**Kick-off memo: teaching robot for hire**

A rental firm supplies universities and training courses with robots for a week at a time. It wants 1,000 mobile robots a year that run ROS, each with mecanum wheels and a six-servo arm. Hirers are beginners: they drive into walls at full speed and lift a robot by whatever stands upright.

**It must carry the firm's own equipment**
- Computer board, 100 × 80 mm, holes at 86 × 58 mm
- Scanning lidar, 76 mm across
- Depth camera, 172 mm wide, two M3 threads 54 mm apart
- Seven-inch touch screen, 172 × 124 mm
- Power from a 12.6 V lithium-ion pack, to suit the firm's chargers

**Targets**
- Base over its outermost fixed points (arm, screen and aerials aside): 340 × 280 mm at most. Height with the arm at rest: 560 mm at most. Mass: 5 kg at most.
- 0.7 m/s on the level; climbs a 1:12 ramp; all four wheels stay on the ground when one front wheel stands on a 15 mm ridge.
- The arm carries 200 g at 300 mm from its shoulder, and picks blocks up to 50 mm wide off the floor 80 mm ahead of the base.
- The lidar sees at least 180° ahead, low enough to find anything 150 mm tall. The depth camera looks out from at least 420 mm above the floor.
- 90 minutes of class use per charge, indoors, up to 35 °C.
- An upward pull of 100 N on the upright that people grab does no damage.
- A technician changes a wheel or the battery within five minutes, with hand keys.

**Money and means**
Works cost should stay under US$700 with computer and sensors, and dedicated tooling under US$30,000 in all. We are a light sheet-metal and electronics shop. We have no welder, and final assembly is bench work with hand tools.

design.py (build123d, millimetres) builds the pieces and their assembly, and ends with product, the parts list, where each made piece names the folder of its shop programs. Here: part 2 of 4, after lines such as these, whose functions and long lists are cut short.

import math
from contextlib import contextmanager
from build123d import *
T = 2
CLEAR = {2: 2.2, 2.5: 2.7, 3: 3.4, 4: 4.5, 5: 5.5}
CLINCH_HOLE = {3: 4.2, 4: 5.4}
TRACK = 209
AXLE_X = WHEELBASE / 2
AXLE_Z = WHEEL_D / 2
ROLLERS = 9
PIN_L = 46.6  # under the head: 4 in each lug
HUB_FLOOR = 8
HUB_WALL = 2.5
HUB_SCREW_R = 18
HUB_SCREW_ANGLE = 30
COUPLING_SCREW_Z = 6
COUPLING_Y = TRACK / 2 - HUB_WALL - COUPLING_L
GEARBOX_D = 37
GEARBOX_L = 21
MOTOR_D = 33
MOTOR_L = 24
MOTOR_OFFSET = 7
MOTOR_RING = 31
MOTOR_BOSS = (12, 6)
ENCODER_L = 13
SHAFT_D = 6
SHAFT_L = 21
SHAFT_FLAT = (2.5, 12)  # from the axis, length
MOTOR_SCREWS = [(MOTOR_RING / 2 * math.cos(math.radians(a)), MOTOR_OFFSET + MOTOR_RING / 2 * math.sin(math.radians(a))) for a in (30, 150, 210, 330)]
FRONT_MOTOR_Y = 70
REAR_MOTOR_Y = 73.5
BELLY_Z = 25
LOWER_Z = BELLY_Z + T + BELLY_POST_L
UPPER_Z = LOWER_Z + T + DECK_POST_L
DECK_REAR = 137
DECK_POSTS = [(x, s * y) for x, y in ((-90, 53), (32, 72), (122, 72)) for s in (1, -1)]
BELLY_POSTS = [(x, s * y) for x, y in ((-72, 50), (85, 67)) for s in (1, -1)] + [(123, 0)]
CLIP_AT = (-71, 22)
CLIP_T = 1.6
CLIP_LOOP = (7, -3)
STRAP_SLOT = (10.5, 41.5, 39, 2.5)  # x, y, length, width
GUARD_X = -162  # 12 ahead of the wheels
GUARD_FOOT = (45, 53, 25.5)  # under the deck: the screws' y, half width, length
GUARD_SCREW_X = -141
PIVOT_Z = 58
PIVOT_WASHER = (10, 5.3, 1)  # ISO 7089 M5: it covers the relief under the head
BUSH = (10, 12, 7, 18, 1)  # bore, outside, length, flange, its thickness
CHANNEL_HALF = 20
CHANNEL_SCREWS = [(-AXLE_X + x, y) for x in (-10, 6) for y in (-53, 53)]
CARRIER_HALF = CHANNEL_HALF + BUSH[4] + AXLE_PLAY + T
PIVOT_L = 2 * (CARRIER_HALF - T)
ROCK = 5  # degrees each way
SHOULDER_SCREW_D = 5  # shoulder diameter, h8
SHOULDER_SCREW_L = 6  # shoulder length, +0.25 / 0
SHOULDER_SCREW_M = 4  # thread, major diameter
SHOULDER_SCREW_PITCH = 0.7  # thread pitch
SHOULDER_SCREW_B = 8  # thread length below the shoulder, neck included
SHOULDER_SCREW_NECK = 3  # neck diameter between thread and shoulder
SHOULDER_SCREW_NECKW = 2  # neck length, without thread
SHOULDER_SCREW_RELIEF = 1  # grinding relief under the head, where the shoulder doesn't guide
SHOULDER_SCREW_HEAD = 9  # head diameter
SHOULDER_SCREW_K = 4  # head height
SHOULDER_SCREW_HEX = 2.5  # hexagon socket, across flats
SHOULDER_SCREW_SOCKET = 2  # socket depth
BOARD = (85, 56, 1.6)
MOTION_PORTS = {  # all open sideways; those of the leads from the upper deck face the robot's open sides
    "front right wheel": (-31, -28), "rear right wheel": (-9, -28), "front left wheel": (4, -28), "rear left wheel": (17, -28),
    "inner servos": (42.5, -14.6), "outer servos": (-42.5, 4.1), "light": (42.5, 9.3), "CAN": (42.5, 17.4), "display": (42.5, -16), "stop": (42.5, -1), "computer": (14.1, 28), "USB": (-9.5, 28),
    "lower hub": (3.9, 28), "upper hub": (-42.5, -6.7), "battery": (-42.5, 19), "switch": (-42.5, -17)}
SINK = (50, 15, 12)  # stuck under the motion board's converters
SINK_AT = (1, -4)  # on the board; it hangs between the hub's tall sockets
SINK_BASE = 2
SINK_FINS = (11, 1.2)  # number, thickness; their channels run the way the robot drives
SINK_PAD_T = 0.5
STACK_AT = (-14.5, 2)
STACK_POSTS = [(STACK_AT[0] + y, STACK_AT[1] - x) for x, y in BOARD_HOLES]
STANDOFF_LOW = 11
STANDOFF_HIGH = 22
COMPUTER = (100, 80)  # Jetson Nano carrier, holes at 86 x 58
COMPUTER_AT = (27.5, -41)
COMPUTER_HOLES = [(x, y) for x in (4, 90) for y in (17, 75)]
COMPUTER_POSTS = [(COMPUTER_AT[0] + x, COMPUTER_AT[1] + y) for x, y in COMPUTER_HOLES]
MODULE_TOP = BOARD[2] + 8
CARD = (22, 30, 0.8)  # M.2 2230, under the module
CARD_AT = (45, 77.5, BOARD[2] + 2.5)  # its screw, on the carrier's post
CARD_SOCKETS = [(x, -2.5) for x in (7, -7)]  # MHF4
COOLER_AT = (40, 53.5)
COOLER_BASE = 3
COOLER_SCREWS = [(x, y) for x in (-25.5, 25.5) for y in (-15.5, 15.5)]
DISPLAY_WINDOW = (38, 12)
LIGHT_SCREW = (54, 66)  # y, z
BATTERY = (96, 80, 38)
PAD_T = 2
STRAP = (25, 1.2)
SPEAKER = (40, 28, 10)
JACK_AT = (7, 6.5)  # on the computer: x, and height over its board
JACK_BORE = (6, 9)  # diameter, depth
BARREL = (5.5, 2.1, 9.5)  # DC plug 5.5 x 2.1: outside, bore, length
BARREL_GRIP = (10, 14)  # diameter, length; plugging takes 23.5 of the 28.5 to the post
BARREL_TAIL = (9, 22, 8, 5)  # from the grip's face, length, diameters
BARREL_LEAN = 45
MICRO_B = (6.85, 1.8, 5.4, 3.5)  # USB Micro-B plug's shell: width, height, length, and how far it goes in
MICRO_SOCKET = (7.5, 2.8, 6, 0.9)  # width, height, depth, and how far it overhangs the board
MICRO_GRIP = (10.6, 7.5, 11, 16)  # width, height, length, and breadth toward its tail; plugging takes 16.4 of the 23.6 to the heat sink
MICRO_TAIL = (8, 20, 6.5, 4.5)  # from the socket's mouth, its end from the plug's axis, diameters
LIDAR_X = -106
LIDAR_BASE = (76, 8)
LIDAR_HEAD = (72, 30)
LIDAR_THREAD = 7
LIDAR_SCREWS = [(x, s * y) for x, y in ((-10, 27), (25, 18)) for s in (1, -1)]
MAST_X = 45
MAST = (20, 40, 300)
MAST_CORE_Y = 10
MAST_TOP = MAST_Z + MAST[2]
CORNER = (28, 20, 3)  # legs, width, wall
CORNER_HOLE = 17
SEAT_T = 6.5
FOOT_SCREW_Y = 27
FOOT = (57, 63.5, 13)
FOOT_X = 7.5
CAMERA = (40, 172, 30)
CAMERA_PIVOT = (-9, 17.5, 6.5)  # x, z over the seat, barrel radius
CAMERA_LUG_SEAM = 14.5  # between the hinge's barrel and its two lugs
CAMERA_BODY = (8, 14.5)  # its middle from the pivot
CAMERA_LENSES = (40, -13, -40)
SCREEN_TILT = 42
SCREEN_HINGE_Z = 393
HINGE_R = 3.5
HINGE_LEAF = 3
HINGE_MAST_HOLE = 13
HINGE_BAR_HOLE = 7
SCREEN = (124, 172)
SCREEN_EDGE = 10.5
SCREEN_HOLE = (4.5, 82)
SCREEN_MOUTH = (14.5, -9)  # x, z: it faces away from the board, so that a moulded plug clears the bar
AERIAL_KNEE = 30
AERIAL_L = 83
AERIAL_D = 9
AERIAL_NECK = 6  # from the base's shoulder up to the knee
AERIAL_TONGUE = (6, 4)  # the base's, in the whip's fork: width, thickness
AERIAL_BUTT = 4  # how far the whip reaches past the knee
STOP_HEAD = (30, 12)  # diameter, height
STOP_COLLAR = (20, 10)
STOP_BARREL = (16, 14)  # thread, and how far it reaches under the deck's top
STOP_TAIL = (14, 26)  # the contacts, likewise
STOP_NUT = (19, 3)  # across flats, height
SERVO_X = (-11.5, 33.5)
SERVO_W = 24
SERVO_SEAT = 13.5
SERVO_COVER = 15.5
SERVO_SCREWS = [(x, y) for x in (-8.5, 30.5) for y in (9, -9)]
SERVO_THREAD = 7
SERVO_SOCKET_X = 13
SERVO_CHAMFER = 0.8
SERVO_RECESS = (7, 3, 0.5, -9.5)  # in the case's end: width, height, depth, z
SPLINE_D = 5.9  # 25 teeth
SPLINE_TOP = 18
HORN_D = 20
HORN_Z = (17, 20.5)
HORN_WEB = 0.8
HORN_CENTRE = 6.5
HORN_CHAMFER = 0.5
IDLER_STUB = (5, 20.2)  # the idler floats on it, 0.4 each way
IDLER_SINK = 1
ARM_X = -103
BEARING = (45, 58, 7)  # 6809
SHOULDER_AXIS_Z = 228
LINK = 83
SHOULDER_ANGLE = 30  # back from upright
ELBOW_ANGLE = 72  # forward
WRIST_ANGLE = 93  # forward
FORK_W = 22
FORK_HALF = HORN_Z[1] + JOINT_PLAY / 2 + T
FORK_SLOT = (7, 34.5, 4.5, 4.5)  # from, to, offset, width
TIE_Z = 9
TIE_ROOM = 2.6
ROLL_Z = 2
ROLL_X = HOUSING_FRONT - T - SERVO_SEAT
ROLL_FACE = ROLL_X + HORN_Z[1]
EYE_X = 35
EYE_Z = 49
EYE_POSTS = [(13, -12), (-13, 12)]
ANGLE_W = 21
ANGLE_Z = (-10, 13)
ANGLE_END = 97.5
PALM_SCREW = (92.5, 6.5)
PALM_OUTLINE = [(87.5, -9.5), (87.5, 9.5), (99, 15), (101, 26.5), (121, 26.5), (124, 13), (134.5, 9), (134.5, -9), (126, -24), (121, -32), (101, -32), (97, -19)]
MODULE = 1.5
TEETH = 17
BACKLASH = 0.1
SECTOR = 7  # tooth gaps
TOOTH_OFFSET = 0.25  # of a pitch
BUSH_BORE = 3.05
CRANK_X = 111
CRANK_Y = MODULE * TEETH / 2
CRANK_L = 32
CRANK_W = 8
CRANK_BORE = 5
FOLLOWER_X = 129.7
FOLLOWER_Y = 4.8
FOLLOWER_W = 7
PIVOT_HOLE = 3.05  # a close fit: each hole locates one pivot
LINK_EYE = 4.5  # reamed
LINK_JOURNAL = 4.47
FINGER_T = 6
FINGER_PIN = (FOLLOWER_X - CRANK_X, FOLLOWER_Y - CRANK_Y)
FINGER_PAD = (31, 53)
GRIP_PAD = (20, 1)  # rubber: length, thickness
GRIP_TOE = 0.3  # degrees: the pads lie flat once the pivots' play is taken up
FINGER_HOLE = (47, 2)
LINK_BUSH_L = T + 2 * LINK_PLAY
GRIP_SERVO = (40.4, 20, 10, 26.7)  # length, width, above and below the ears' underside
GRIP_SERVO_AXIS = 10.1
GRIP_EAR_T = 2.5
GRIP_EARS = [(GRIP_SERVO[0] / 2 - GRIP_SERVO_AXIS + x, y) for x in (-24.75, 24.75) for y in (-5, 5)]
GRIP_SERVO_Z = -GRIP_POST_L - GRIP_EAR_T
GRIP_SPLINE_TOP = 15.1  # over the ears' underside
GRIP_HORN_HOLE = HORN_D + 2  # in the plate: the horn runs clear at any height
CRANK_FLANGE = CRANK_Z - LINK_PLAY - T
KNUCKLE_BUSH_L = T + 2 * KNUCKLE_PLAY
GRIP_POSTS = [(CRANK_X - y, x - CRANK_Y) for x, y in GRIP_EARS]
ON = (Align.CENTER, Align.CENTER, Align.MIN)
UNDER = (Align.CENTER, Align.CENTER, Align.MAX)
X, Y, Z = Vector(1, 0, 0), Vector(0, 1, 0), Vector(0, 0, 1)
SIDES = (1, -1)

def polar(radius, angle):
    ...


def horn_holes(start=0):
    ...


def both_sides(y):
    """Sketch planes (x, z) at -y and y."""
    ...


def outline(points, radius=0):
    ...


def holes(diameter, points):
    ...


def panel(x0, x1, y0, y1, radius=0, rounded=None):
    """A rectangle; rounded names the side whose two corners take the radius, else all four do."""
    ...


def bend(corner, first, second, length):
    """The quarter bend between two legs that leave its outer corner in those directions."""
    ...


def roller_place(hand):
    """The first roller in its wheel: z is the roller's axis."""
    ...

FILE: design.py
def make_gripper_angle():
    half, (low, high) = ANGLE_W / 2, ANGLE_Z
    with BuildPart() as angle:
        with BuildSketch(Plane.YZ.offset(ROLL_FACE)):
            add(panel(-half, half, low + 2 * T, high, 2, Y))
            with Locations((0, ROLL_Z)):
                Circle(HORN_CENTRE / 2, mode=Mode.SUBTRACT)
                add(holes(CLEAR[2], horn_holes(45)), mode=Mode.SUBTRACT)
        extrude(amount=T)
        add(bend((ROLL_FACE, 0, low), X, Z, ANGLE_W))
        with BuildSketch(Plane.XY.offset(low)):
            add(panel(ROLL_FACE + 2 * T, ANGLE_END, -half, half, 2, X))
            add(holes(CLEAR[3], [(PALM_SCREW[0], s * PALM_SCREW[1]) for s in SIDES]), mode=Mode.SUBTRACT)
        extrude(amount=T)
    return angle.part


def make_gripper_plate():
    with BuildPart() as plate:
        with BuildSketch():
            add(outline(PALM_OUTLINE, 3))
            add(holes(GRIP_HORN_HOLE, [(CRANK_X, -CRANK_Y)]), mode=Mode.SUBTRACT)
            add(holes(CLEAR[3], GRIP_POSTS + [(PALM_SCREW[0], s * PALM_SCREW[1]) for s in SIDES]), mode=Mode.SUBTRACT)
            add(holes(PIVOT_HOLE, [(CRANK_X, CRANK_Y)] + [(FOLLOWER_X, s * FOLLOWER_Y) for s in SIDES]), mode=Mode.SUBTRACT)
        extrude(amount=T)
    return plate.part


def tooth_gap():
    """One gap of the 20 degree involute teeth, on +x, with a full round root."""
    pressure = math.radians(20)
    base, tip = CRANK_Y * math.cos(pressure), CRANK_Y + MODULE + 0.1

    def flank(r):
        roll = math.acos(base / r)
        return polar(r, math.degrees(math.pi / TEETH / 2 + BACKLASH / CRANK_Y / 2 + math.tan(roll) - roll - math.tan(pressure) + pressure))

    points = [flank(r) for r in (base, CRANK_Y, tip)]
    other = [(x, -y) for x, y in points]
    with BuildSketch() as gap:
        with BuildLine():
            ThreePointArc(*points)
            Polyline(points[2], (tip + 1, points[2][1]), (tip + 1, other[2][1]), other[2])
            ThreePointArc(*reversed(other))
            ThreePointArc(other[0], (points[0][0] - points[0][1], 0), points[0])
        make_face()
    return gap.sketch


def gap_angles(offset):
    """Where a crank's tooth gaps lie, from its arm; the two cranks differ by half a tooth."""
    return [90 + (k - 1 + offset) * 360 / TEETH for k in range(SECTOR)]


def crank_blank(offset, stock=0):
    first, last, hub = gap_angles(offset)[0], gap_angles(offset)[-1], CRANK_Y - 1.2 * MODULE
    with BuildSketch() as blank:
        Circle(CRANK_Y + MODULE + stock)
        add(outline([(0, 0), *[polar(30, first + (last - first) * k / 3) for k in range(4)]]), mode=Mode.INTERSECT)
        Circle(hub - 0.1)
        with Locations((CRANK_L / 2, 0)):
            SlotCenterToCenter(CRANK_L, CRANK_W)
        add(holes(LINK_EYE, [(CRANK_L, 0)]), mode=Mode.SUBTRACT)
    return blank.sketch


def crank(offset, bore, screws):
    gap = tooth_gap()
    with BuildPart() as part:
        with BuildSketch():
            add(crank_blank(offset))
            with Locations(*[Rot(0, 0, a) for a in gap_angles(offset)]):
                add(gap, mode=Mode.SUBTRACT)
            Circle(bore / 2, mode=Mode.SUBTRACT)
            if screws:
                add(holes(CLEAR[2], horn_holes(45)), mode=Mode.SUBTRACT)
        extrude(amount=T)
    return part.part


def make_driving_crank():
    return crank(-TOOTH_OFFSET, HORN_CENTRE, True)


def make_driven_crank():
    return crank(TOOTH_OFFSET, CRANK_BORE, False)


def bush_profile():
    journal = CRANK_BORE / 2 - 0.025
    return [(4, 0), (4, CRANK_FLANGE), (journal, CRANK_FLANGE), (journal, CRANK_FLANGE + LINK_BUSH_L - 0.2), (journal - 0.2, CRANK_FLANGE + LINK_BUSH_L)]


def make_crank_bush():
    profile = bush_profile()
    with BuildPart() as bush:
        with BuildSketch(Plane.XZ):
            add(outline([(BUSH_BORE / 2, 0), *profile, (BUSH_BORE / 2, profile[-1][1])]))
        revolve(axis=Axis.Z)
    return bush.part


def link_bush_profile(length):
    r = LINK_JOURNAL / 2
    return [(r, 0), (r, length - 0.15), (r - 0.15, length)]


def plain_bush(length):
    with BuildPart() as bush:
        with BuildSketch(Plane.XZ):
            add(outline([(BUSH_BORE / 2, 0), *link_bush_profile(length), (BUSH_BORE / 2, length)]))
        revolve(axis=Axis.Z)
    return bush.part


def make_link_bush():
    return plain_bush(LINK_BUSH_L)


def make_knuckle_bush():
    return plain_bush(KNUCKLE_BUSH_L)


def make_follower():
    with BuildPart() as follower:
        with BuildSketch():
            with Locations((CRANK_L / 2, 0)):
                SlotCenterToCenter(CRANK_L, FOLLOWER_W)
            add(holes(LINK_EYE, [(0, 0), (CRANK_L, 0)]), mode=Mode.SUBTRACT)
        extrude(amount=T)
    return follower.part


def make_finger():
    (x, y), (heel, tip), face = FINGER_PIN, FINGER_PAD, GRIP_PAD[1] - CRANK_Y
    back, toe = y + FOLLOWER_W / 2 - 0.8, (tip - heel) * math.tan(math.radians(GRIP_TOE))
    with BuildPart() as finger:
        with BuildSketch() as plan:
            add(outline([(x, face), (heel, face), (tip, face - toe), (tip, back), (x, back)]))
            fillet(plan.vertices().group_by(Axis.X)[-1], 1.5)
            SlotCenterPoint((x / 2, y / 2), (x, y), 2 * (y - face))
            add(holes(PIVOT_HOLE, [(0, 0), FINGER_PIN]), mode=Mode.SUBTRACT)
            add(holes(FINGER_HOLE[1], [(FINGER_HOLE[0], y - 0.5)]), mode=Mode.SUBTRACT)
        extrude(amount=FINGER_T / 2, both=True)
    return finger.part


# Bought units

def make_gearbox():
    """Origin: on the shaft, in the mounting face; the gearbox's middle lies at +y."""
    with BuildPart() as box:
        with Locations((0, MOTOR_OFFSET, 0)):
            Cylinder(GEARBOX_D / 2, GEARBOX_L, align=UNDER)
            chamfer(box.edges().filter_by(GeomType.CIRCLE), 0.5)
            with PolarLocations(MOTOR_RING / 2, 6, 30):
                Cylinder(1.5, 4, align=UNDER, mode=Mode.SUBTRACT)
        Cylinder(MOTOR_BOSS[0] / 2, MOTOR_BOSS[1], align=ON)
        Cylinder(SHAFT_D / 2 + 0.02, 2 * MOTOR_BOSS[1], mode=Mode.SUBTRACT)
    return box.part


def make_motor_can():
    with BuildPart() as can:
        with Locations((0, MOTOR_OFFSET, -GEARBOX_L)):
            Cylinder(MOTOR_D / 2, MOTOR_L, align=UNDER)
        fillet(can.edges().sort_by(Axis.Z)[0], 1)
    return can.part


def make_encoder():
    with BuildPart() as encoder:
        with Locations((0, MOTOR_OFFSET, -GEARBOX_L - MOTOR_L)):
            Cylinder(MOTOR_D / 2 - 1, 5, align=UNDER)  # brush cap and board
            Cylinder(7, ENCODER_L, align=UNDER)  # magnet
            with Locations((0, 11, -5)):
                Box(14, 5, 6, align=UNDER)  # strain relief of the six soldered leads
    return encoder.part


def make_motor_shaft():
    with BuildPart() as shaft:
        with Locations((0, 0, SHAFT_L)):
            Cylinder(SHAFT_D / 2 - 0.01, SHAFT_L + MOTOR_BOSS[1] - 0.1, align=UNDER)
        chamfer(shaft.edges().sort_by(Axis.Z)[-1], 0.5)
        with Locations((0, SHAFT_FLAT[0] + 1, SHAFT_L)):
            Box(SHAFT_D, 2, SHAFT_FLAT[1], align=UNDER, mode=Mode.SUBTRACT)
    return shaft.part


def make_axle_bush():
    bore, outside, length, flange, t = BUSH
    with BuildPart() as bush:
        Cylinder(outside / 2, length - t, align=UNDER)
        chamfer(bush.edges().sort_by(Axis.Z)[0], 0.3)
        Cylinder(flange / 2, t, align=ON)
        Hole(bore / 2 + 0.01)
    return bush.part


def servo_case(idler):
    x0, x1 = SERVO_X
    with BuildPart() as case:
        extrude(panel(x0, x1, -SERVO_W / 2, SERVO_W / 2, 1.5), amount=SERVO_SEAT, both=True)
        chamfer(case.faces().filter_by(Axis.Z).edges(), SERVO_CHAMFER)
        width, height, depth, z = SERVO_RECESS
        with Locations((x0, 0, z)):
            Box(2 * depth, width, height, mode=Mode.SUBTRACT)
        with BuildSketch(Plane.XY.offset(SERVO_SEAT)):  # gear cover
            add(panel(-5.7, 26.5, -7.6, 7.6, 4.5))
        extrude(amount=SERVO_COVER - SERVO_SEAT)
        with BuildSketch(Plane.XY.offset(-SERVO_SEAT)):  # motor cover
            add(panel(SERVO_SOCKET_X + 2, x1 - SERVO_CHAMFER, -8.3, 8.3))
            with Locations(*SERVO_SCREWS):
                Rectangle(7.5, 7.6, mode=Mode.SUBTRACT)
        extrude(amount=SERVO_SEAT - SERVO_COVER)
        with Locations(*[(x, y, s * SERVO_SEAT) for x, y in SERVO_SCREWS for s in SIDES]):
            Cylinder(1, 2 * SERVO_THREAD, mode=Mode.SUBTRACT)
        with Locations((0, 0, SERVO_COVER)):
            Cylinder(SPLINE_D / 2 + 0.03, 6, align=UNDER, mode=Mode.SUBTRACT)
        if idler:
            with Locations((0, 0, -SERVO_SEAT)):
                Cylinder(5, HORN_Z[0] - SERVO_SEAT - 0.1, align=UNDER)
                Cylinder(IDLER_STUB[0] / 2, IDLER_STUB[1] - SERVO_SEAT, align=UNDER)
            with Locations((0, 0, -IDLER_STUB[1])):
                Cylinder(1.5, 6, align=ON, mode=Mode.SUBTRACT)
    return case.part


def make_pitch_servo():
    return servo_case(True)


def make_turn_servo():
    return servo_case(False)


def make_servo_socket():
    """Two three-way bus sockets side by side."""
    with BuildPart() as socket:
        with Locations((SERVO_SOCKET_X, 0, -SERVO_SEAT)):
            Box(4, 16.4, SERVO_COVER - SERVO_SEAT, align=UNDER)
        with Locations(*[(SERVO_SOCKET_X, s * 4, -SERVO_COVER) for s in SIDES]):
            Box(2.4, 6.8, 1.5, align=ON, mode=Mode.SUBTRACT)
    return socket.part


def spline(top, length):
    with BuildPart() as shaft:
        with Locations((0, 0, top)):
            Cylinder(SPLINE_D / 2, length, align=UNDER)
            Cylinder(1.5, 6, align=UNDER, mode=Mode.SUBTRACT)
    return shaft.part


def make_servo_output():
    return spline(SPLINE_TOP, SPLINE_TOP - SERVO_COVER + 5.9)


def make_horn():
    """Origin: in its outer face. The spline's 25 teeth are left out of its socket"""
    t, socket = HORN_Z[1] - HORN_Z[0], HORN_Z[1] - SPLINE_TOP
    with BuildPart() as horn:
        Cylinder(HORN_D / 2, t - 0.5, align=UNDER)
        chamfer(horn.edges().sort_by(Axis.Z)[-1], HORN_CHAMFER)
        Cylinder(4.5, t + 1.3, align=UNDER)
        with Locations((0, 0, -socket)):
            Cylinder(SPLINE_D / 2, t, align=UNDER, mode=Mode.SUBTRACT)
        CounterBoreHole(1.6, HORN_CENTRE / 2, socket - HORN_WEB)
        with Locations(*horn_holes()):
            Hole(1)
    return horn.part


def make_idler():
    with BuildPart() as idler:
        Cylinder(HORN_D / 2, HORN_Z[1] - HORN_Z[0], align=UNDER)
        chamfer(idler.edges().sort_by(Axis.Z)[-1], HORN_CHAMFER)
        CounterBoreHole(IDLER_STUB[0] / 2 + 0.03, HORN_CENTRE / 2, IDLER_SINK)
        with Locations(*horn_holes()):
            Hole(1)
    return idler.part


def make_grip_servo():
    """Standard 40 x 20 case; origin on the output's axis, at the ears' underside."""
    length, width, up, down = GRIP_SERVO
    x0, x1 = -GRIP_SERVO_AXIS, length - GRIP_SERVO_AXIS
    with BuildPart() as case:
        with BuildSketch(Plane.XY.offset(up)):
            add(panel(x0, x1, -width / 2, width / 2, 1))
        extrude(amount=1.5 - up - down)
        with BuildSketch(Plane.XY.offset(-down)):
            add(panel(x0, x1, -width / 2 + 3, width / 2 - 3, 1))
        extrude(amount=1.5)
        with BuildSketch():
            add(panel(x0 - 7.5, x1 + 7.5, -width / 2, width / 2, 1.5))
            add(holes(CLEAR[3], GRIP_EARS), mode=Mode.SUBTRACT)
        extrude(amount=GRIP_EAR_T)
        with Locations((0, 0, up)):
            Cylinder(6.5, 1.6, align=ON)
            Cylinder(SPLINE_D / 2 + 0.03, 6, mode=Mode.SUBTRACT)
    return case.part


def make_grip_output():
    return spline(GRIP_SPLINE_TOP, GRIP_SPLINE_TOP - GRIP_SERVO[2] + 2.9)


def race(inside, outside):
    with BuildPart() as ring:
        Cylinder(outside / 2, BEARING[2], align=ON)
        Hole(inside / 2)
        chamfer(ring.edges().filter_by(GeomType.CIRCLE), 0.3)
    return ring.part


def make_outer_ring():
    return race(BEARING[0] + 4.6, BEARING[1])


def make_inner_ring():
    return race(BEARING[0], BEARING[0] + 4.5)


def make_wrist_camera():
    with BuildPart() as camera:
        with BuildSketch():
            RectangleRounded(31, 29, 1)
            add(holes(CLEAR[2], EYE_POSTS), mode=Mode.SUBTRACT)
        extrude(amount=BOARD[2])
        with BuildSketch(Plane.XY.offset(BOARD[2])):  # lens holder
            Rectangle(16, 16)
            SlotOverall(24, 5)
        extrude(amount=3.5)
        with BuildSketch(Plane.XZ):  # M12 lens
            add(outline([(0, 2), (7.5, 2), (7.5, 14), (6, 14), (6, 19.5), (7, 20), (7, 25), (4.5, 25), (3.5, 23.5), (0, 23.5)]))
        revolve(axis=Axis.Z)
    return camera.part


def make_wrist_camera_socket():
    with BuildPart() as socket:
        with Locations((0, 7, 0)):
            Box(12, 6, 5, align=UNDER)
    return socket.part


def make_lidar_base():
    d, h = LIDAR_BASE
    with BuildPart() as base:
        Cylinder(d / 2, h, align=ON)
        chamfer(base.edges().sort_by(Axis.Z)[-1], 1.5)
        Cylinder(15, h + 5, align=ON)  # spindle
        with Locations((d / 2, 0, 0)):
            Box(8, 12, h - 2, align=ON)  # lead outlet
        with Locations(*LIDAR_SCREWS):
            Cylinder(1.5, LIDAR_THREAD, align=ON, mode=Mode.SUBTRACT)
        with PolarLocations(d / 2, 2, 245, 30), Locations(Location((0, 0, h / 2 + 1), (0, 90, 0))):
            Cylinder(0.8, 2, mode=Mode.SUBTRACT)
    return base.part


def make_lidar_head():
    d, h = LIDAR_HEAD
    with BuildPart() as head:
        Cone(d / 2 + 0.4, d / 2 - 0.4, h - 0.3, align=ON)
        fillet(head.edges().sort_by(Axis.Z)[-1], 1)
        Cylinder(15.05, 4.8, align=ON, mode=Mode.SUBTRACT)
    return head.part


def make_computer():
    """Carrier board with its row of ports along y = 0."""
    ports = [(2.5, 9, 14, 10.5, []), (14.5, 18.5, 18, 19, [(4, 14, 4.5), (13.5, 16, 5)]), (37, 14, 17.5, 16.5, [(4, 12, 5), (12.5, 12, 5)]),
             (53.5, 14, 17.5, 16.5, [(4, 12, 5), (12.5, 12, 5)]), (70.5, 16, 21, 14, [(7, 12, 9)]), (90.5, 7.5, 5.5, 2.8, [(1.4, 6.5, 1.8)])]  # x, width, depth, height, mouths
    t = BOARD[2]
    with BuildPart() as computer:
        with BuildSketch():
            add(panel(0, COMPUTER[0], 0, COMPUTER[1], 2))
            add(holes(CLEAR[2.5], COMPUTER_HOLES), mode=Mode.SUBTRACT)
        extrude(amount=t)
        for x, width, depth, height, mouths in ports:
            with Locations((x + width / 2, 0, t)):
                Box(width, depth, height, align=(Align.CENTER, Align.MIN, Align.MIN))
            for z, w, h in mouths:
                with Locations((x + width / 2, 0, t + z)):
                    Box(w, 9, h, mode=Mode.SUBTRACT)
        with Locations(Plane((JACK_AT[0], 0, t + JACK_AT[1]), z_dir=Y)):  # 5.5 x 2.1 barrel jack
            Cylinder(JACK_BORE[0] / 2, JACK_BORE[1], align=ON, mode=Mode.SUBTRACT)
            with Locations((0, 0, 1)):
                Cylinder(BARREL[1] / 2, JACK_BORE[1], align=ON)
        with Locations((45, 50, t)):
            Box(70, 45, MODULE_TOP - t, align=ON)  # module
        x, y, z = CARD_AT
        with Locations((x, y - CARD[1] + 3.5, t)):  # the room under the module
            Box(CARD[0] + 2, CARD[1], z - t + 2.5, align=(Align.CENTER, Align.MIN, Align.MIN), mode=Mode.SUBTRACT)
        with Locations((x, y, z)):  # M.2 key E socket, and the card's post
            Box(CARD[0] + 0.1, CARD[1], CARD[2] + 0.05, align=(Align.CENTER, Align.MAX, Align.MIN), mode=Mode.SUBTRACT)
            Cylinder(2.4, z - t, align=UNDER)
            Cylinder(1, z, align=UNDER, mode=Mode.SUBTRACT)
        with Locations((*COOLER_AT, MODULE_TOP)), Locations(*COOLER_SCREWS):
            Cylinder(1, 5, align=UNDER, mode=Mode.SUBTRACT)
        with Locations((96.5, 46, t)):
            Box(5, 51, 8.5, align=ON)  # 40-pin header
    return computer.part


def make_power_plug():
    """Origin: in the jack's mouth; z points outward and x along the lead."""
    (outside, bore, length), (start, tail, thick, thin) = BARREL, BARREL_TAIL
    face = length - JACK_BORE[1]
    with BuildPart() as part:
        with Locations((0, 0, face)):
            Cylinder(BARREL_GRIP[0] / 2, BARREL_GRIP[1], align=ON)
            fillet(part.edges().sort_by(Axis.Z)[-1], 1)
            Cylinder(outside / 2, length, align=UNDER)
            Cylinder(bore / 2, length, align=UNDER, mode=Mode.SUBTRACT)
        with Locations(Plane((0, 0, face + start), z_dir=X)):
            Cone(thick / 2, thin / 2, tail, align=ON)
    return part.part


def make_usb_socket():
    """Origin: in its mouth; z points outward and x along the board's edge. Its tongue is left out"""
    with BuildPart() as socket:
        Box(*MICRO_SOCKET[:3], align=UNDER)
        Box(*MICRO_B[:2], MICRO_B[3], align=UNDER, mode=Mode.SUBTRACT)
    return socket.part


def make_usb_plug():
    """Origin: in the socket's mouth; z points outward and x along the lead."""
    (width, height, length, breadth), (start, end, thick, thin) = MICRO_GRIP, MICRO_TAIL
    face, side = MICRO_B[2] - MICRO_B[3], breadth - width / 2
    with BuildPart() as part:
        with BuildSketch(Plane.XZ):
            add(panel(-width / 2, side, face, face + length, 1.5))
        extrude(amount=height / 2, both=True)
        with Locations((0, 0, face)):
            Box(*MICRO_B[:3], align=UNDER)
        with Locations(Plane((side, 0, start), z_dir=X)):
            Cone(thick / 2, thin / 2, end - side, align=ON)
    return part.part


def make_wireless_card():
    """Origin: in its screw's notch, on its underside."""
    width, length, t = CARD
    with BuildPart() as card:
        with BuildSketch():
            add(panel(-width / 2, width / 2, -length, 0))
            Circle(1.75, mode=Mode.SUBTRACT)
        extrude(amount=t)
        with Locations((0, -length / 2, t)):
            Box(width - 3, length - 11, 1.2, align=ON)  # shield
        with Locations(*[(x, y, t) for x, y in CARD_SOCKETS]):
            Cylinder(0.75, 0.6, align=ON)
    return card.part


def make_cooler():
    with BuildPart() as cooler:
        Box(59, 39, 16, align=ON)
        with Locations((0, 0, COOLER_BASE)), GridLocations(0, 3.8, 1, 10):
            Box(59, 2.2, 16, align=ON, mode=Mode.SUBTRACT)
        with Locations((0, 0, 16)), Locations(*COOLER_SCREWS):
            CounterBoreHole(CLEAR[2] / 2, 2.5, 16 - COOLER_BASE)
        with BuildSketch(Plane.XY.offset(16)):  # 40 mm fan
            RectangleRounded(40, 40, 3)
            Circle(19, mode=Mode.SUBTRACT)
            Circle(9)
            with PolarLocations(14, 7):
                Rectangle(12.5, 1.2, rotation=25)
        extrude(amount=10)
    return cooler.part


def make_converter_sink():
    count, fin = SINK_FINS
    with BuildPart() as sink:
        Box(*SINK[:2], SINK_BASE, align=ON)
        with GridLocations((SINK[0] - fin) / (count - 1), 0, count, 1):
            Box(fin, *SINK[1:], align=ON)
    return sink.part


def make_thermal_pad():
    with BuildPart() as pad:
        Box(*SINK[:2], SINK_PAD_T, align=ON)
    return pad.part


def make_display_board():
    with BuildPart() as board:
        with Locations((-3, -3, 0)):
            Box(48, 19, 2.5, align=UNDER)
        with Locations((-14, -8, -2.5)), GridLocations(2.54, 2.54, 8, 2):
            Box(0.64, 0.64, 5, align=UNDER)
        Box(DISPLAY_WINDOW[0] - 0.6, DISPLAY_WINDOW[1] - 0.6, T - 0.5, align=ON)
    return board.part


def make_display_glass():
    with BuildPart() as glass:
        Box(30, 10.5, 0.6, align=ON)
    return glass.part


def make_light_bar():
    with BuildPart() as bar:
        with BuildSketch():
            RectangleRounded(2 * LIGHT_SCREW[0] + 10, 10, 1)
            add(holes(CLEAR[3], [(s * LIGHT_SCREW[0], 0) for s in SIDES]), mode=Mode.SUBTRACT)
        extrude(amount=BOARD[2])
        with GridLocations(7, 0, 14, 1):
            Box(5, 5, 2 * BOARD[2], align=ON)
    return bar.part


def make_speaker():
    with BuildPart() as speaker:
        extrude(panel(-SPEAKER[0] / 2, SPEAKER[0] / 2, -SPEAKER[1] / 2, SPEAKER[1] / 2, 3), amount=-SPEAKER[2])
        with BuildSketch(Plane.XY.offset(-SPEAKER[2])):
            SlotOverall(SPEAKER[0] - 6, SPEAKER[1] - 6)
        extrude(amount=1.5, taper=45, mode=Mode.SUBTRACT)
    return speaker.part


def make_battery():
    with BuildPart() as battery:
        Box(*BATTERY, align=ON)
        fillet(battery.edges().filter_by(Axis.X), 4)
        fillet(battery.faces().filter_by(Axis.X).edges(), 2)
    return battery.part


def make_battery_pad():
    with BuildPart() as pad:
        Box(BATTERY[0] - 10, BATTERY[1] - 10, PAD_T, align=ON)
    return pad.part


def make_strap():
    width, t = STRAP
    half, top = STRAP_SLOT[1] - STRAP_SLOT[3] / 2, T + PAD_T + BATTERY[2]
    with BuildPart() as strap:
        with BuildSketch(Plane.YZ):
            add(panel(-half - t, half + t, -t, top + t, 4 + t, Y))
            add(panel(-half, half, 0, top, 4, Y), mode=Mode.SUBTRACT)
        extrude(amount=width / 2, both=True)
    return strap.part


def make_grip_pad():
    """In its finger's place; the two pads meet when the jaws are shut."""
    with BuildPart() as pad:
        with BuildSketch(), Locations(Location((FINGER_PAD[0], GRIP_PAD[1] - CRANK_Y), -GRIP_TOE)):
            Rectangle(*GRIP_PAD, align=(Align.MIN, Align.MAX))
        extrude(amount=FINGER_T / 2, both=True)
    return pad.part


def make_cable_tie():
    """Drawn tight round the top rib of a fork's left cheek and a lead on its inside; origin on the link's axis."""
    y0, y1, z0, z1 = FORK_HALF - T - TIE_ROOM, FORK_HALF, FORK_SLOT[2] + FORK_SLOT[3] / 2, FORK_W / 2
    with BuildPart() as tie:
        with BuildSketch(Plane.YZ):
            add(panel(y0 - 1, y1 + 1, z0 - 1, z1 + 1, 1))
            add(panel(y0, y1, z0, z1), mode=Mode.SUBTRACT)
        extrude(amount=1.25, both=True)
        with Locations((0, y0 - 2, TIE_Z)):
            Box(4.4, 3.5, 4.4)  # ratchet head
    return tie.part


def make_cable_clip():
    """Hangs under the deck; the loop lies at +x."""
    with BuildPart() as clip:
        with BuildSketch(Plane.XZ):
            add(panel(-4, CLIP_LOOP[0], -CLIP_T, 0))
            with Locations(CLIP_LOOP):
                Circle(3)
                Circle(2, mode=Mode.SUBTRACT)
        extrude(amount=4, both=True)
        Hole(CLEAR[3] / 2)
    return clip.part


def make_corner():
    """Die-cast corner for 20 mm profiles; origin at its heel."""
    leg, width, wall = CORNER
    with BuildPart() as corner:
        with BuildSketch(Plane.YZ):
            add(outline([(0, 0), (leg, 0), (leg, wall + 1), (wall + 1, leg), (0, leg)]))
        extrude(amount=width / 2, both=True)
        with Locations((0, wall, wall)):
            Box(width - 5, leg, leg, align=(Align.CENTER, Align.MIN, Align.MIN), mode=Mode.SUBTRACT)
        with Locations(Pos(0, CORNER_HOLE, 0), Location((0, 0, CORNER_HOLE), (90, 0, 0))):
            Cylinder(CLEAR[4] / 2, 2 * wall, mode=Mode.SUBTRACT)
    return corner.part


def make_hammer_nut():
    """Its shoulders bear under the slot's lips at z = 0; the slot runs along x."""
    with BuildPart() as nut:
        with BuildSketch(Plane.YZ):
            add(outline([(-5, 0), (-5, -2.1), (-4, -3.1), (4, -3.1), (5, -2.1), (5, 0)]))
        extrude(amount=2.9, both=True)
        Box(5.8, 5.8, 1.3, align=ON)
        Hole(2)
    return nut.part


def make_camera_foot():
    x, z, r = CAMERA_PIVOT
    with BuildPart() as foot:
        with BuildSketch(Plane.YZ.offset(FOOT_X)):
            with Locations((0, FOOT[2] / 2)):
                SlotOverall(*FOOT[1:])
        extrude(amount=FOOT[0] / 2, both=True)
        fillet(foot.faces().filter_by(Axis.X).edges(), 1)
        with Locations(Location((x, 0, z), (90, 0, 0))):
            Cylinder(r, 36)
            with Locations(*[(0, 0, s * CAMERA_LUG_SEAM) for s in SIDES]):
                Torus(r, 0.3, mode=Mode.SUBTRACT)
        with Locations(*[(0, s * FOOT_SCREW_Y, 0) for s in SIDES]):
            Cylinder(1.5, 7, align=ON, mode=Mode.SUBTRACT)  # brass inserts
    return foot.part


def make_depth_camera():
    """Origin: on its tilt axis."""
    depth, width, height = CAMERA
    x, z = CAMERA_BODY
    front = Plane.YZ.offset(x - depth / 2).shift_origin((x - depth / 2, 0, z))
    with BuildPart() as camera:
        with BuildSketch(front):
            SlotOverall(width, height)
        extrude(amount=depth)
        fillet(camera.faces().filter_by(Axis.X).edges(), 2)
        with BuildSketch(front):  # the face plate lies in a bezel
            SlotOverall(width - 9, height - 8)
        extrude(amount=0.8, mode=Mode.SUBTRACT)
        with BuildSketch(front):  # the step between the bezel and the shell's rim
            SlotOverall(width - 5, height - 5)
        extrude(amount=0.4, mode=Mode.SUBTRACT)
        with BuildSketch(front):
            add(holes(14, [(y, 0) for y in CAMERA_LENSES]))
        extrude(amount=1.6, mode=Mode.SUBTRACT)
        with BuildSketch(front):
            add(holes(8, [(y, 0) for y in CAMERA_LENSES]))
            add(holes(3.5, [(26, s * 5.3) for s in SIDES]))  # proximity sensor
            add(holes(1.5, [(s * 65, 0) for s in SIDES]))  # microphones
        extrude(amount=3, mode=Mode.SUBTRACT)
        with Locations(Rot(90, 0, 0)):
            Cylinder(CAMERA_PIVOT[2] + 0.03, 36.1, mode=Mode.SUBTRACT)
    return camera.part


def make_camera_lens():
    with BuildPart() as lens:
        Cylinder(3.95, 1.4, align=ON)
        fillet(lens.edges().sort_by(Axis.Z)[-1], 1)
    return lens.part

def make_screen_board():
    length, width = SCREEN
    x, y = SCREEN_HOLE
    with BuildPart() as board:
        with BuildSketch():
            add(panel(SCREEN_EDGE, length - SCREEN_EDGE + 2, -width / 2, width / 2))
            with Locations(*[(length / 2, s * y) for s in SIDES]):
                SlotOverall(length, width - 2 * y)
            add(holes(3.2, [(at, s * y) for at in (x, length - x) for s in SIDES]), mode=Mode.SUBTRACT)
        extrude(amount=BOARD[2])
    return board.part


def make_screen_panel():
    with BuildPart() as screen:
        with BuildSketch(Plane.XY.offset(BOARD[2])):
            add(panel(SCREEN_EDGE + 0.5, SCREEN[0] - SCREEN_EDGE - 1, -SCREEN[1] / 2, SCREEN[1] / 2, 0.5))
        extrude(amount=7)
        with Locations((SCREEN[0] / 2 - 2, 0, BOARD[2] + 7)):
            Box(86, 154, 0.3, align=UNDER, mode=Mode.SUBTRACT)
    return screen.part


def make_screen_socket():
    with BuildPart() as socket:
        with Locations((SCREEN_MOUTH[0], 0, SCREEN_MOUTH[1])):
            Box(5.6, 15, -SCREEN_MOUTH[1], align=ON)
            Box(4.55, 14, 7, align=ON, mode=Mode.SUBTRACT)
    return socket.part


def hinge_leaf(width, knuckles, hole, screw):
    """Pin along y through the origin; the leaf reaches to +x with its back at +z."""
    with BuildPart() as leaf:
        with BuildSketch(Plane.XY.offset(HINGE_R)):
            add(panel(HINGE_R + 0.2, 18.5, -width / 2, width / 2, 2, X))
            for y0, y1 in knuckles:
                add(panel(0, HINGE_R + 1, y0, y1))
            add(holes(CLEAR[screw], [(hole, s * MAST_CORE_Y) for s in SIDES]), mode=Mode.SUBTRACT)
        extrude(amount=-HINGE_LEAF)
        for y0, y1 in knuckles:
            with Locations(Location((0, (y0 + y1) / 2, 0), (90, 0, 0))):
                Cylinder(HINGE_R, y1 - y0)
    return leaf.part


def make_mast_leaf():
    return hinge_leaf(30, [(-6, 6)], HINGE_MAST_HOLE, 4)


def make_screen_leaf():
    return hinge_leaf(36, [(-18, -6), (6, 18)], HINGE_BAR_HOLE, 3)


def make_aerial_socket():
    with BuildPart() as socket:
        with BuildSketch():
            RegularPolygon(4, 6, major_radius=False)
        extrude(amount=-2)
        Cylinder(3.175, 11, align=ON)  # SMA, 1/4-36
        Cylinder(1.5, 7, align=UNDER)
    return socket.part


def make_aerial_nut():
    return hexagon(8, 2, 6.35)


def make_aerial_base():
    """Origin: on the deck's top."""
    r, (width, thickness) = AERIAL_D / 2, AERIAL_TONGUE
    with BuildPart() as base:
        with Locations((0, 0, 3.5)):
            Cone(r + 0.3, r, AERIAL_KNEE - AERIAL_NECK - 3.5, align=ON)
            Cylinder(3.175, 6.5, align=ON, mode=Mode.SUBTRACT)
        with BuildSketch(Plane.XZ):
            with Locations((0, AERIAL_KNEE - AERIAL_NECK / 2)):
                SlotCenterToCenter(AERIAL_NECK, width, rotation=90)
        extrude(amount=thickness / 2, both=True)
    return base.part


def make_aerial_whip():
    """Origin: on the knee's pin, which runs along y."""
    r, (width, thickness) = AERIAL_D / 2, AERIAL_TONGUE
    with BuildPart() as whip:
        with Locations((0, 0, -AERIAL_BUTT)):
            Cone(r - 0.3, r - 0.9, AERIAL_BUTT + AERIAL_L, align=ON)
        fillet(whip.edges().sort_by(Axis.Z)[-1], 3)
        with BuildSketch(Plane.XZ):  # the fork's walls stop it upright and level
            add(panel(-width / 2, r, -AERIAL_BUTT, width / 2))
        extrude(amount=thickness / 2, both=True, mode=Mode.SUBTRACT)
        with BuildSketch(*both_sides(r)):  # the knee pin's hollow ends
            add(holes(2, [(0, 0)]))
        extrude(amount=1.3, both=True, mode=Mode.SUBTRACT)
    return whip.part


def make_stop_button():
    """Origin: on the deck's top."""
    with BuildPart() as button:
        with Locations((0, 0, STOP_COLLAR[1])):
            Cylinder(STOP_HEAD[0] / 2, STOP_HEAD[1], align=ON)
        fillet(button.edges().sort_by(Axis.Z)[-1], 3)
        Cylinder(STOP_COLLAR[0] / 2, STOP_COLLAR[1], align=ON)
        Cylinder(STOP_BARREL[0] / 2, STOP_BARREL[1], align=UNDER)
        Cylinder(STOP_TAIL[0] / 2, STOP_TAIL[1], align=UNDER)
    return button.part


def make_stop_nut():
    return hexagon(*STOP_NUT, STOP_BARREL[0])


# Fasteners: a screw's origin lies under its head, or in the top of a countersunk one

def screw(d, length, head_d, head_h, dome, socket):
    """socket: across the flats of a hexagon, or None for a cross recess."""
    with BuildPart() as part:
        Cylinder(head_d / 2, head_h, align=ON)
        fillet(part.edges().sort_by(Axis.Z)[-1], dome)
        Cylinder(d / 2, length, align=UNDER)
        chamfer(part.edges().sort_by(Axis.Z)[0], 0.12 * d)
        with BuildSketch(Plane.XY.offset(head_h)):
            if socket:
                RegularPolygon(socket / 2, 6, major_radius=False)
            else:
                Rectangle(0.9 * d, 0.22 * d)
                Rectangle(0.22 * d, 0.9 * d)
        extrude(amount=-0.55 * head_h, mode=Mode.SUBTRACT)
    return part.part


def make_cap_screw(d, length):
    head, key = {2: (3.8, 1.5), 3: (5.5, 2.5), 4: (7, 3)}[d]  # ISO 4762
    return screw(d, length, head, d, 0.1 * d, key)


def make_pan_screw(d, length):
    head, height = {2: (4, 1.6), 2.2: (4.2, 1.8), 2.5: (5, 2.1), 3: (5.6, 2.4)}[d]  # ISO 7045
    return screw(d, length, head, height, 0.55 * height, None)


def make_button_screw(d, length):
    key = {3: 2, 4: 2.5, 5: 3}[d]  # ISO 7380
    return screw(d, length, 1.9 * d, 0.55 * d, 0.47 * d, key)


def make_countersunk_screw(d, length):
    with BuildPart() as part:  # ISO 10642
        Cone(d / 2, 1.12 * d, 0.62 * d, align=UNDER)
        Cylinder(d / 2, length, align=UNDER)
        with BuildSketch():
            RegularPolygon(0.3 * d, 6, major_radius=False)
        extrude(amount=-0.4 * d, mode=Mode.SUBTRACT)
    return part.part


def make_shoulder_screw_screw():
    down = (Align.CENTER, Align.CENTER, Align.MAX)
    with BuildPart() as screw:
        with Locations((0, 0, SHOULDER_SCREW_L + SHOULDER_SCREW_K)):
            Cylinder(SHOULDER_SCREW_HEAD / 2, SHOULDER_SCREW_K, align=down)
        chamfer(screw.edges().group_by(Axis.Z)[-1], 0.04 * SHOULDER_SCREW_HEAD)
        with BuildSketch(Plane.XY.offset(SHOULDER_SCREW_L + SHOULDER_SCREW_K)):
            RegularPolygon(SHOULDER_SCREW_HEX / 2, 6, major_radius=False)
        extrude(amount=-SHOULDER_SCREW_SOCKET, mode=Mode.SUBTRACT)
        with Locations((0, 0, SHOULDER_SCREW_L)):
            Cylinder(0.47 * SHOULDER_SCREW_D, SHOULDER_SCREW_RELIEF, align=down)
        with Locations((0, 0, SHOULDER_SCREW_L - SHOULDER_SCREW_RELIEF)):
            Cylinder(SHOULDER_SCREW_D / 2, SHOULDER_SCREW_L - SHOULDER_SCREW_RELIEF, align=down)  # the ground shoulder
        chamfer(screw.edges().group_by(Axis.Z)[0], 0.03 * SHOULDER_SCREW_D)
        Cylinder(SHOULDER_SCREW_NECK / 2, SHOULDER_SCREW_NECKW, align=down)
        with Locations((0, 0, -SHOULDER_SCREW_NECKW)):
            Cylinder(SHOULDER_SCREW_M / 2, SHOULDER_SCREW_B - SHOULDER_SCREW_NECKW, align=down)  # the thread, at its major diameter
        chamfer(screw.edges().group_by(Axis.Z)[0], 0.6 * SHOULDER_SCREW_PITCH)
    return screw.part


def make_set_screw():
    with BuildPart() as part:  # ISO 4026 M3 x 4
        Cylinder(1.5, 4, align=UNDER)
        chamfer(part.edges().sort_by(Axis.Z)[0], 0.35)
        with BuildSketch():
            RegularPolygon(0.75, 6, major_radius=False)
        extrude(amount=-1.2, mode=Mode.SUBTRACT)
    return part.part


def hexagon(across, length, bore):
    with BuildPart() as part:
        with BuildSketch():
            RegularPolygon(across / 2, 6, major_radius=False)
            Circle(bore / 2, mode=Mode.SUBTRACT)
        extrude(amount=length)
    return part.part


def make_nut():
    return hexagon(5.5, 2.4, 3)


def make_lock_nut():
    with BuildPart() as nut:  # ISO 10511 M3
        add(hexagon(5.5, 2.4, 3))
        Cylinder(2.6, 4, align=ON)
        fillet(nut.edges().sort_by(Axis.Z)[-1], 0.6)
        Hole(1.5)
    return nut.part


def make_clinch_nut(d):
    body, height = {3: (6.3, 1.5), 4: (7.9, 2)}[d]
    with BuildPart() as nut:
        Cylinder(body / 2, height, align=ON)
        Cylinder(CLINCH_HOLE[d] / 2, 0.9, align=UNDER)
        Hole(d / 2)
    return nut.part


def make_sleeve(outside, bore, length):
    with BuildPart() as sleeve:
        Cylinder(outside / 2, length, align=ON)
        Hole(bore / 2)
    return sleeve.part


def make_dowel(d, length):
    with BuildPart() as dowel:  # ISO 2338
        Cylinder(d / 2, length, align=ON)
        chamfer(dowel.edges().filter_by(GeomType.CIRCLE), 0.1 * d)
    return dowel.part


def make_standoff(d, length, stud=0):
    with BuildPart() as standoff:
        add(hexagon({2: 3.2, 2.5: 4.5, 3: 4.7}[d], length, d))
        if stud:
            Cylinder(d / 2, length - 8, align=ON)
            Cylinder(d / 2, stud, align=UNDER)
    return standoff.part


# Assembly: each piece is placed on its body in the order in which it is fitted

PLACES, BODIES, ORDER = {}, {"chassis": []}, []
JOINS, JOINTS, DRIVES, LOOPS, COUPLES, STOPS, TYRES = [], [], [], [], [], [], []
BENCH = [ORDER]
FLIP = Rot(180, 0, 0)
FORWARD = Rot(0, 90, 0)  # turns z onto x


def numbers(vector):
    return [round(v, 4) + 0 for v in vector]


def point(frame, x=0, y=0, z=0):
    return numbers((frame * Pos(x, y, z)).position)


def way(frame, vector=Z):
    return numbers((frame * Pos(vector)).position - frame.position)


def at(frame, points, z=0):
    return [frame * Pos(x, y, z) for x, y in points]


def flipped(places):
    return [where * FLIP for where in places]


def facing(origin, up, x_dir=None):
    return Plane(origin=origin, x_dir=x_dir, z_dir=up).location


def place(piece, body, *places):
    """Adds copies of a piece to a body and gives their names."""
    known = PLACES.setdefault(piece, [])
    copies = [f"{piece}-{len(known) + k + 1}" for k in range(len(places))]
    known.extend(places)
    BODIES.setdefault(body, []).extend(copies)
    return copies


def bring(copies, direction, travel=40):
    BENCH[-1].append({"put": copies, "from": numbers(direction), "travel": travel})


def put(piece, body, places, direction=Z, travel=40):
    """Places copies, and brings each in from that direction of its own axes."""
    copies = place(piece, body, *places)
    ways = [way(where, direction) for where in places]
    for k, first in enumerate(ways):
        if first not in ways[:k]:
            bring([copy for copy, other in zip(copies, ways) if other == first], first, travel)
    return copies


@contextmanager
def group(name, direction, travel=80):
    """What is fitted inside is built aside, then brought in as one."""
    BENCH.append([])
    yield
    steps = BENCH.pop()
    BENCH[-1].append({"group": name, "steps": steps})
    bring(["@" + name], direction, travel)


def join(copies, other, kind):
    JOINS.extend([copy, other, kind] for copy in copies)


def hinge(name, on, moves, frame, **more):
    """About the frame's z."""
    JOINTS.append({"name": name, "type": "hinge", "on": on, "moves": moves, "at": point(frame), "axis": way(frame), **more})


def drive(joint, by, rating):
    DRIVES.append({"joint": joint, "by": by, **rating})


WHEEL_MOTOR = {"rated": 0.4, "peak": 0.65, "speed": 1230}  # at 2 A, and at the drivers' limit of 3.3 A
BUS_SERVO = {"rated": 0.75, "peak": 1.47, "speed": 200}  # at 7.4 V; the payload outstretched asks 1.42 of the shoulder, so only slowly and briefly
SMALL_SERVO = {"rated": 0.3, "peak": 0.6, "speed": 200}
LIDAR_MOTOR = {"rated": 0.005, "peak": 0.015, "speed": 2520}

LOWER, UPPER, BELLY = Pos(0, 0, LOWER_Z), Pos(0, 0, UPPER_Z), Pos(0, 0, BELLY_Z)
# Left and right wheels are swapped so that the top rollers form an X: each wheel then turns the robot on a lever of 214.5 mm, not 5.5
WHEELS = {  # x, side, hand of the rollers, angle of the first roller
    "front left wheel": (-AXLE_X, -1, 1, 3), "front right wheel": (-AXLE_X, 1, -1, 13),
    "rear left wheel": (AXLE_X, -1, -1, 39), "rear right wheel": (AXLE_X, 1, 1, 30)}
COMPUTER_PLACE = LOWER * Pos(*COMPUTER_AT, T + STANDOFF_LOW)
CARD_PLACE = COMPUTER_PLACE * Pos(CARD_AT)
HUB_LEVEL = T + STANDOFF_LOW
TOP_LEVEL = HUB_LEVEL + BOARD[2] + STANDOFF_HIGH
SEAT = Pos(MAST_X, 0, MAST_TOP)
CAMERA_PLACE = SEAT * Pos(CAMERA_PIVOT[0], 0, SEAT_T + CAMERA_PIVOT[1])
HINGE_AT = (MAST_X + MAST[0] / 2 + HINGE_R, 0, SCREEN_HINGE_Z)
SCREEN_LEAF = Pos(HINGE_AT) * Rot(0, 90 - SCREEN_TILT, 0)
SCREEN_PLACE = SCREEN_LEAF * Pos(0, 0, HINGE_R + T)
ARM = Pos(ARM_X, 0, 0)
UPRIGHT = facing((ARM_X, 0, SHOULDER_AXIS_Z), X, Z)
UPPER_ARM = UPRIGHT * Rot(0, -SHOULDER_ANGLE, 0)
FOREARM = UPPER_ARM * Pos(LINK, 0, 0) * Rot(0, ELBOW_ANGLE, 0)
WRIST = FOREARM * Pos(LINK, 0, 0) * Rot(0, WRIST_ANGLE, 0)
ROLL = WRIST * Pos(ROLL_X, 0, ROLL_Z) * FORWARD
EYE = WRIST * facing((EYE_X + T, 0, EYE_Z), X, Y)
GRIP = WRIST * Pos(CRANK_X, -CRANK_Y, GRIP_SERVO_Z) * Rot(0, 0, 90)


def axle(name, y):
    """On a wheel's axle at that distance from the middle: z points outward and y up."""
    x, side = WHEELS[name][:2]
    return facing((x, side * y, AXLE_Z), side * Y, -side * X)


def board_place(deck, level):
    return deck * Pos(*STACK_AT, level) * Rot(0, 0, -90)


def jack_place():
    return COMPUTER_PLACE * facing((JACK_AT[0], 0, BOARD[2] + JACK_AT[1]), -Y, Z) * Rot(0, 0, BARREL_LEAN)


def usb_place():
    x, y = MOTION_PORTS["USB"]
    return board_place(LOWER, TOP_LEVEL) * facing((x, y + MICRO_SOCKET[3], BOARD[2] + MICRO_SOCKET[1] / 2), Y, -X)


def clinch(d, body, places, sheet):
    join(put(f"Clinch nut M{d}", body, places, travel=8), sheet, "press")


def fit_standoffs(deck, points):
    put("Standoff M2.5 x 11", "chassis", at(deck, points, T))
    put("Pan screw M2.5 x 6", "chassis", flipped(at(deck, points)))


def fit_hub_board(deck):
    fit_standoffs(deck, STACK_POSTS)
    put("Hub board", "chassis", [board_place(deck, HUB_LEVEL)])
    put("Standoff M2.5 x 22", "chassis", at(deck, STACK_POSTS, HUB_LEVEL + BOARD[2]))


def fit_lower_deck():
    deck, = put("Lower deck", "chassis", [LOWER])
    lights = [facing((DECK_REAR, s * LIGHT_SCREW[0], LIGHT_SCREW[1]), X) for s in SIDES]
    clinch(3, "chassis", [where * Pos(0, 0, -T) * FLIP for where in lights], deck)
    put("Light bar", "chassis", [facing((DECK_REAR, 0, LIGHT_SCREW[1]), X, Y)])
    put("Pan screw M3 x 6", "chassis", [where * Pos(0, 0, BOARD[2]) for where in lights])
    clips = at(LOWER, [(CLIP_AT[0], s * CLIP_AT[1]) for s in SIDES])
    put("Cable clip", "chassis", clips, -Z)
    put("Cap screw M3 x 8", "chassis", [where * Pos(0, 0, T) for where in clips])
    put("Nut M3", "chassis", [where * Pos(0, 0, -CLIP_T) * FLIP for where in clips])
    put("Belly post", "chassis", flipped(at(LOWER, BELLY_POSTS)))
    put("Cap screw M3 x 8", "chassis", at(LOWER, BELLY_POSTS, T))
    put("Deck post", "chassis", at(LOWER, DECK_POSTS, T))
    put("Cap screw M3 x 8", "chassis", flipped(at(LOWER, DECK_POSTS)))
    lidar = LOWER * Pos(LIDAR_X, 0, T)
    parts = place("Lidar base", "chassis", lidar) + place("Lidar head", "lidar head", lidar * Pos(0, 0, LIDAR_BASE[1] + 0.3))
    bring(parts, Z, 70)
    put("Cap screw M3 x 8", "chassis", flipped(at(lidar, LIDAR_SCREWS, -T)))
    hinge("lidar", "chassis", "lidar head", lidar * Pos(0, 0, LIDAR_BASE[1]))
    drive("lidar", parts, LIDAR_MOTOR)
    fit_hub_board(LOWER)
    with group("motion board", Z, 40):
        motion, = put("Motion board", "chassis", [board_place(LOWER, TOP_LEVEL)])
        socket, = put("USB socket", "chassis", [usb_place()])
        join([socket], motion, "solder")
        land = board_place(LOWER, TOP_LEVEL) * Pos(*SINK_AT) * FLIP
        pad, = put("Thermal pad", "chassis", [land])
        join([motion, *put("Converter sink", "chassis", [land * Pos(0, 0, SINK_PAD_T)])], pad, "glue")
    put("Pan screw M2.5 x 6", "chassis", at(LOWER, STACK_POSTS, TOP_LEVEL + BOARD[2]))
    fit_standoffs(LOWER, COMPUTER_POSTS)
    computer, = put("Computer", "chassis", [COMPUTER_PLACE], travel=60)
    put("Pan screw M2.5 x 6", "chassis", at(COMPUTER_PLACE, COMPUTER_HOLES, BOARD[2]))
    put("Wireless card", "chassis", [CARD_PLACE], Y, 35)
    put("Pan screw M2 x 4", "chassis", [CARD_PLACE * Pos(0, 0, CARD[2])])
    cooler = COMPUTER_PLACE * Pos(*COOLER_AT, MODULE_TOP)
    put("Cooler", "chassis", [cooler], travel=60)
    put("Pan screw M2 x 6", "chassis", at(cooler, COOLER_SCREWS, COOLER_BASE))
    for name, mouth, depth, holder in (("Angled power plug", jack_place(), JACK_BORE[1], computer), ("Angled USB plug", usb_place(), MICRO_B[3], socket)):
        plugs = place(name, "chassis", mouth)
        BENCH[-1].append({"put": plugs, "path": [way(mouth, Z * (depth + 1)), [0, 0, 60]]})
        join(plugs, holder, "press")  # a push fit in the socket's spring contacts


def fit_motors(body, x, y):
    for name in [name for name in WHEELS if WHEELS[name][0] == x]:
        face = axle(name, y)
        parts = [place(piece, body, face)[0] for piece in ("Gearbox", "Motor", "Encoder")]
        parts += place("Motor shaft", name, face * Rot(0, 0, WHEELS[name][3]))
        BENCH[-1].append({"put": parts, "path": [way(face, -Z * (SHAFT_L + 1)), [0, 0, 60]]})
        put("Button screw M3 x 5", body, at(face, MOTOR_SCREWS, T))
        hinge(name, body, name, facing(point(axle(name, TRACK / 2)), -Y))
        drive(name, [parts[0], parts[-1]], WHEEL_MOTOR)


def fit_front_axle():
    pivot = facing((-AXLE_X, 0, PIVOT_Z), X)
    with group("front axle", -Z):
        carrier, = put("Axle carrier", "front axle", [BELLY * Pos(-AXLE_X, 0, 0)])
        fit_motors("front axle", -AXLE_X, FRONT_MOTOR_Y)
        with group("axle channel", Z, 60):
            channel, = put("Axle channel", "chassis", [LOWER * Pos(-AXLE_X, 0, 0)])
            clinch(3, "chassis", flipped(at(LOWER, CHANNEL_SCREWS, -T)), channel)
            join(put("Axle bush", "chassis", [end * Pos(0, 0, CHANNEL_HALF) for end in (pivot, pivot * FLIP)]), channel, "press")  # sold oversize and drawn as fitted
            put("Axle shaft", "front axle", [pivot * Pos(0, 0, -PIVOT_L / 2)], travel=60)
        towers = [end * Pos(0, 0, CARRIER_HALF) for end in (pivot, pivot * FLIP)]
        put("Washer M5", "front axle", towers)
        put("Shoulder screw", "front axle", [tower * Pos(0, 0, PIVOT_WASHER[2] - SHOULDER_SCREW_L) for tower in towers])  # 2 N m, with threadlocker; the shoulder locates and the head clamps
    put("Cap screw M3 x 6", "chassis", at(LOWER, CHANNEL_SCREWS, T))
    hinge("rock", "chassis", "front axle", pivot, range=[-ROCK, ROCK], holds_by="load", lifted=True)
    STOPS.extend({"joint": "rock", "at": s * ROCK, "between": [carrier, "Lower deck-1"]} for s in SIDES)
    feet = [(GUARD_SCREW_X, s * GUARD_FOOT[0]) for s in SIDES]
    with group("guard", -X):
        guard, = put("Guard", "chassis", [Pos(GUARD_X, 0, 0)])
        clinch(3, "chassis", flipped(at(LOWER, feet, -T)), guard)
    put("Cap screw M3 x 6", "chassis", at(LOWER, feet, T))


def fit_belly():
    with group("belly", -Z):
        belly, = put("Belly plate", "chassis", [BELLY])
        fit_motors("chassis", AXLE_X, REAR_MOTOR_Y)
        bay = BELLY * Pos(STRAP_SLOT[0], 0, 0)
        join(put("Battery pad", "chassis", [bay * Pos(0, 0, T)]), belly, "glue")
        battery, = put("Battery", "chassis", [bay * Pos(0, 0, T + PAD_T)])
        strap, = place("Strap", "chassis", bay)
        BENCH[-1].append({"put": [strap], "in_place": "wound"})
        join([belly, battery], strap, "tie")  # the strap closes by hook and loop, and the battery slides out sideways
    put("Cap screw M3 x 8", "chassis", flipped(at(BELLY, BELLY_POSTS)))


def fit_wheel(name):
    hand, phase = WHEELS[name][2:]
    wheel = axle(name, TRACK / 2) * Rot(0, 0, phase)
    coupling = wheel * Pos(0, 0, COUPLING_Y - TRACK / 2)
    put("Coupling", name, [coupling])
    put("Set screw", name, [coupling * facing((0, SHAFT_FLAT[0] + 4, COUPLING_SCREW_Z), Y)], travel=10)  # with threadlocker
    half = "Right-hand hub" if hand > 0 else "Left-hand hub"
    treads = []
    with group(name, way(wheel)):
        put(half, name, [wheel * FLIP])
        outer, = put(half, name, [wheel])
        put("Tapping screw", name, at(wheel, [polar(HUB_SCREW_R, hand * HUB_SCREW_ANGLE + 120 * k) for k in range(3)], HUB_FLOOR))
        for k in range(ROLLERS):
            roller, body = wheel * Rot(0, 0, 360 * k / ROLLERS) * roller_place(hand), f"{name} roller {k + 1}"
            with group(body, way(roller, X), 30):
                core, = put("Roller core", body, [roller])
                tread, = put("Roller tread", body, [roller])
                join([tread], core, "overmould")
            join(put("Roller pin", name, [roller * Pos(0, 0, -PIN_L / 2)], travel=55), outer, "press")  # the knurl bites in the outer lug, and the head stops in it
            hinge(body, name, body, roller)
            treads.append(tread)
    put("Washer M4", name, [wheel * Pos(0, 0, HUB_WALL)])
    put("Cap screw M4 x 12", name, [wheel * Pos(0, 0, HUB_WALL + 0.8)])  # 0.6 N m, with threadlocker
    TYRES.append([name, *treads])


def servo_parts(case, body, driven, frame):
    """A bus servo's case and sockets on one body, and its output on the other."""
    return place(case, body, frame) + place("Servo sockets", body, frame) + place("Servo output", driven, frame)


def fit_horn(body, face, spline):
    """face: the horn's outer face."""
    join(put("Horn", body, [face]), spline, "press")  # a push fit on 25 teeth, which carry the torque
    put("Button screw M3 x 5", body, [face * Pos(0, 0, SPLINE_TOP + HORN_WEB - HORN_Z[1])])  # with threadlocker
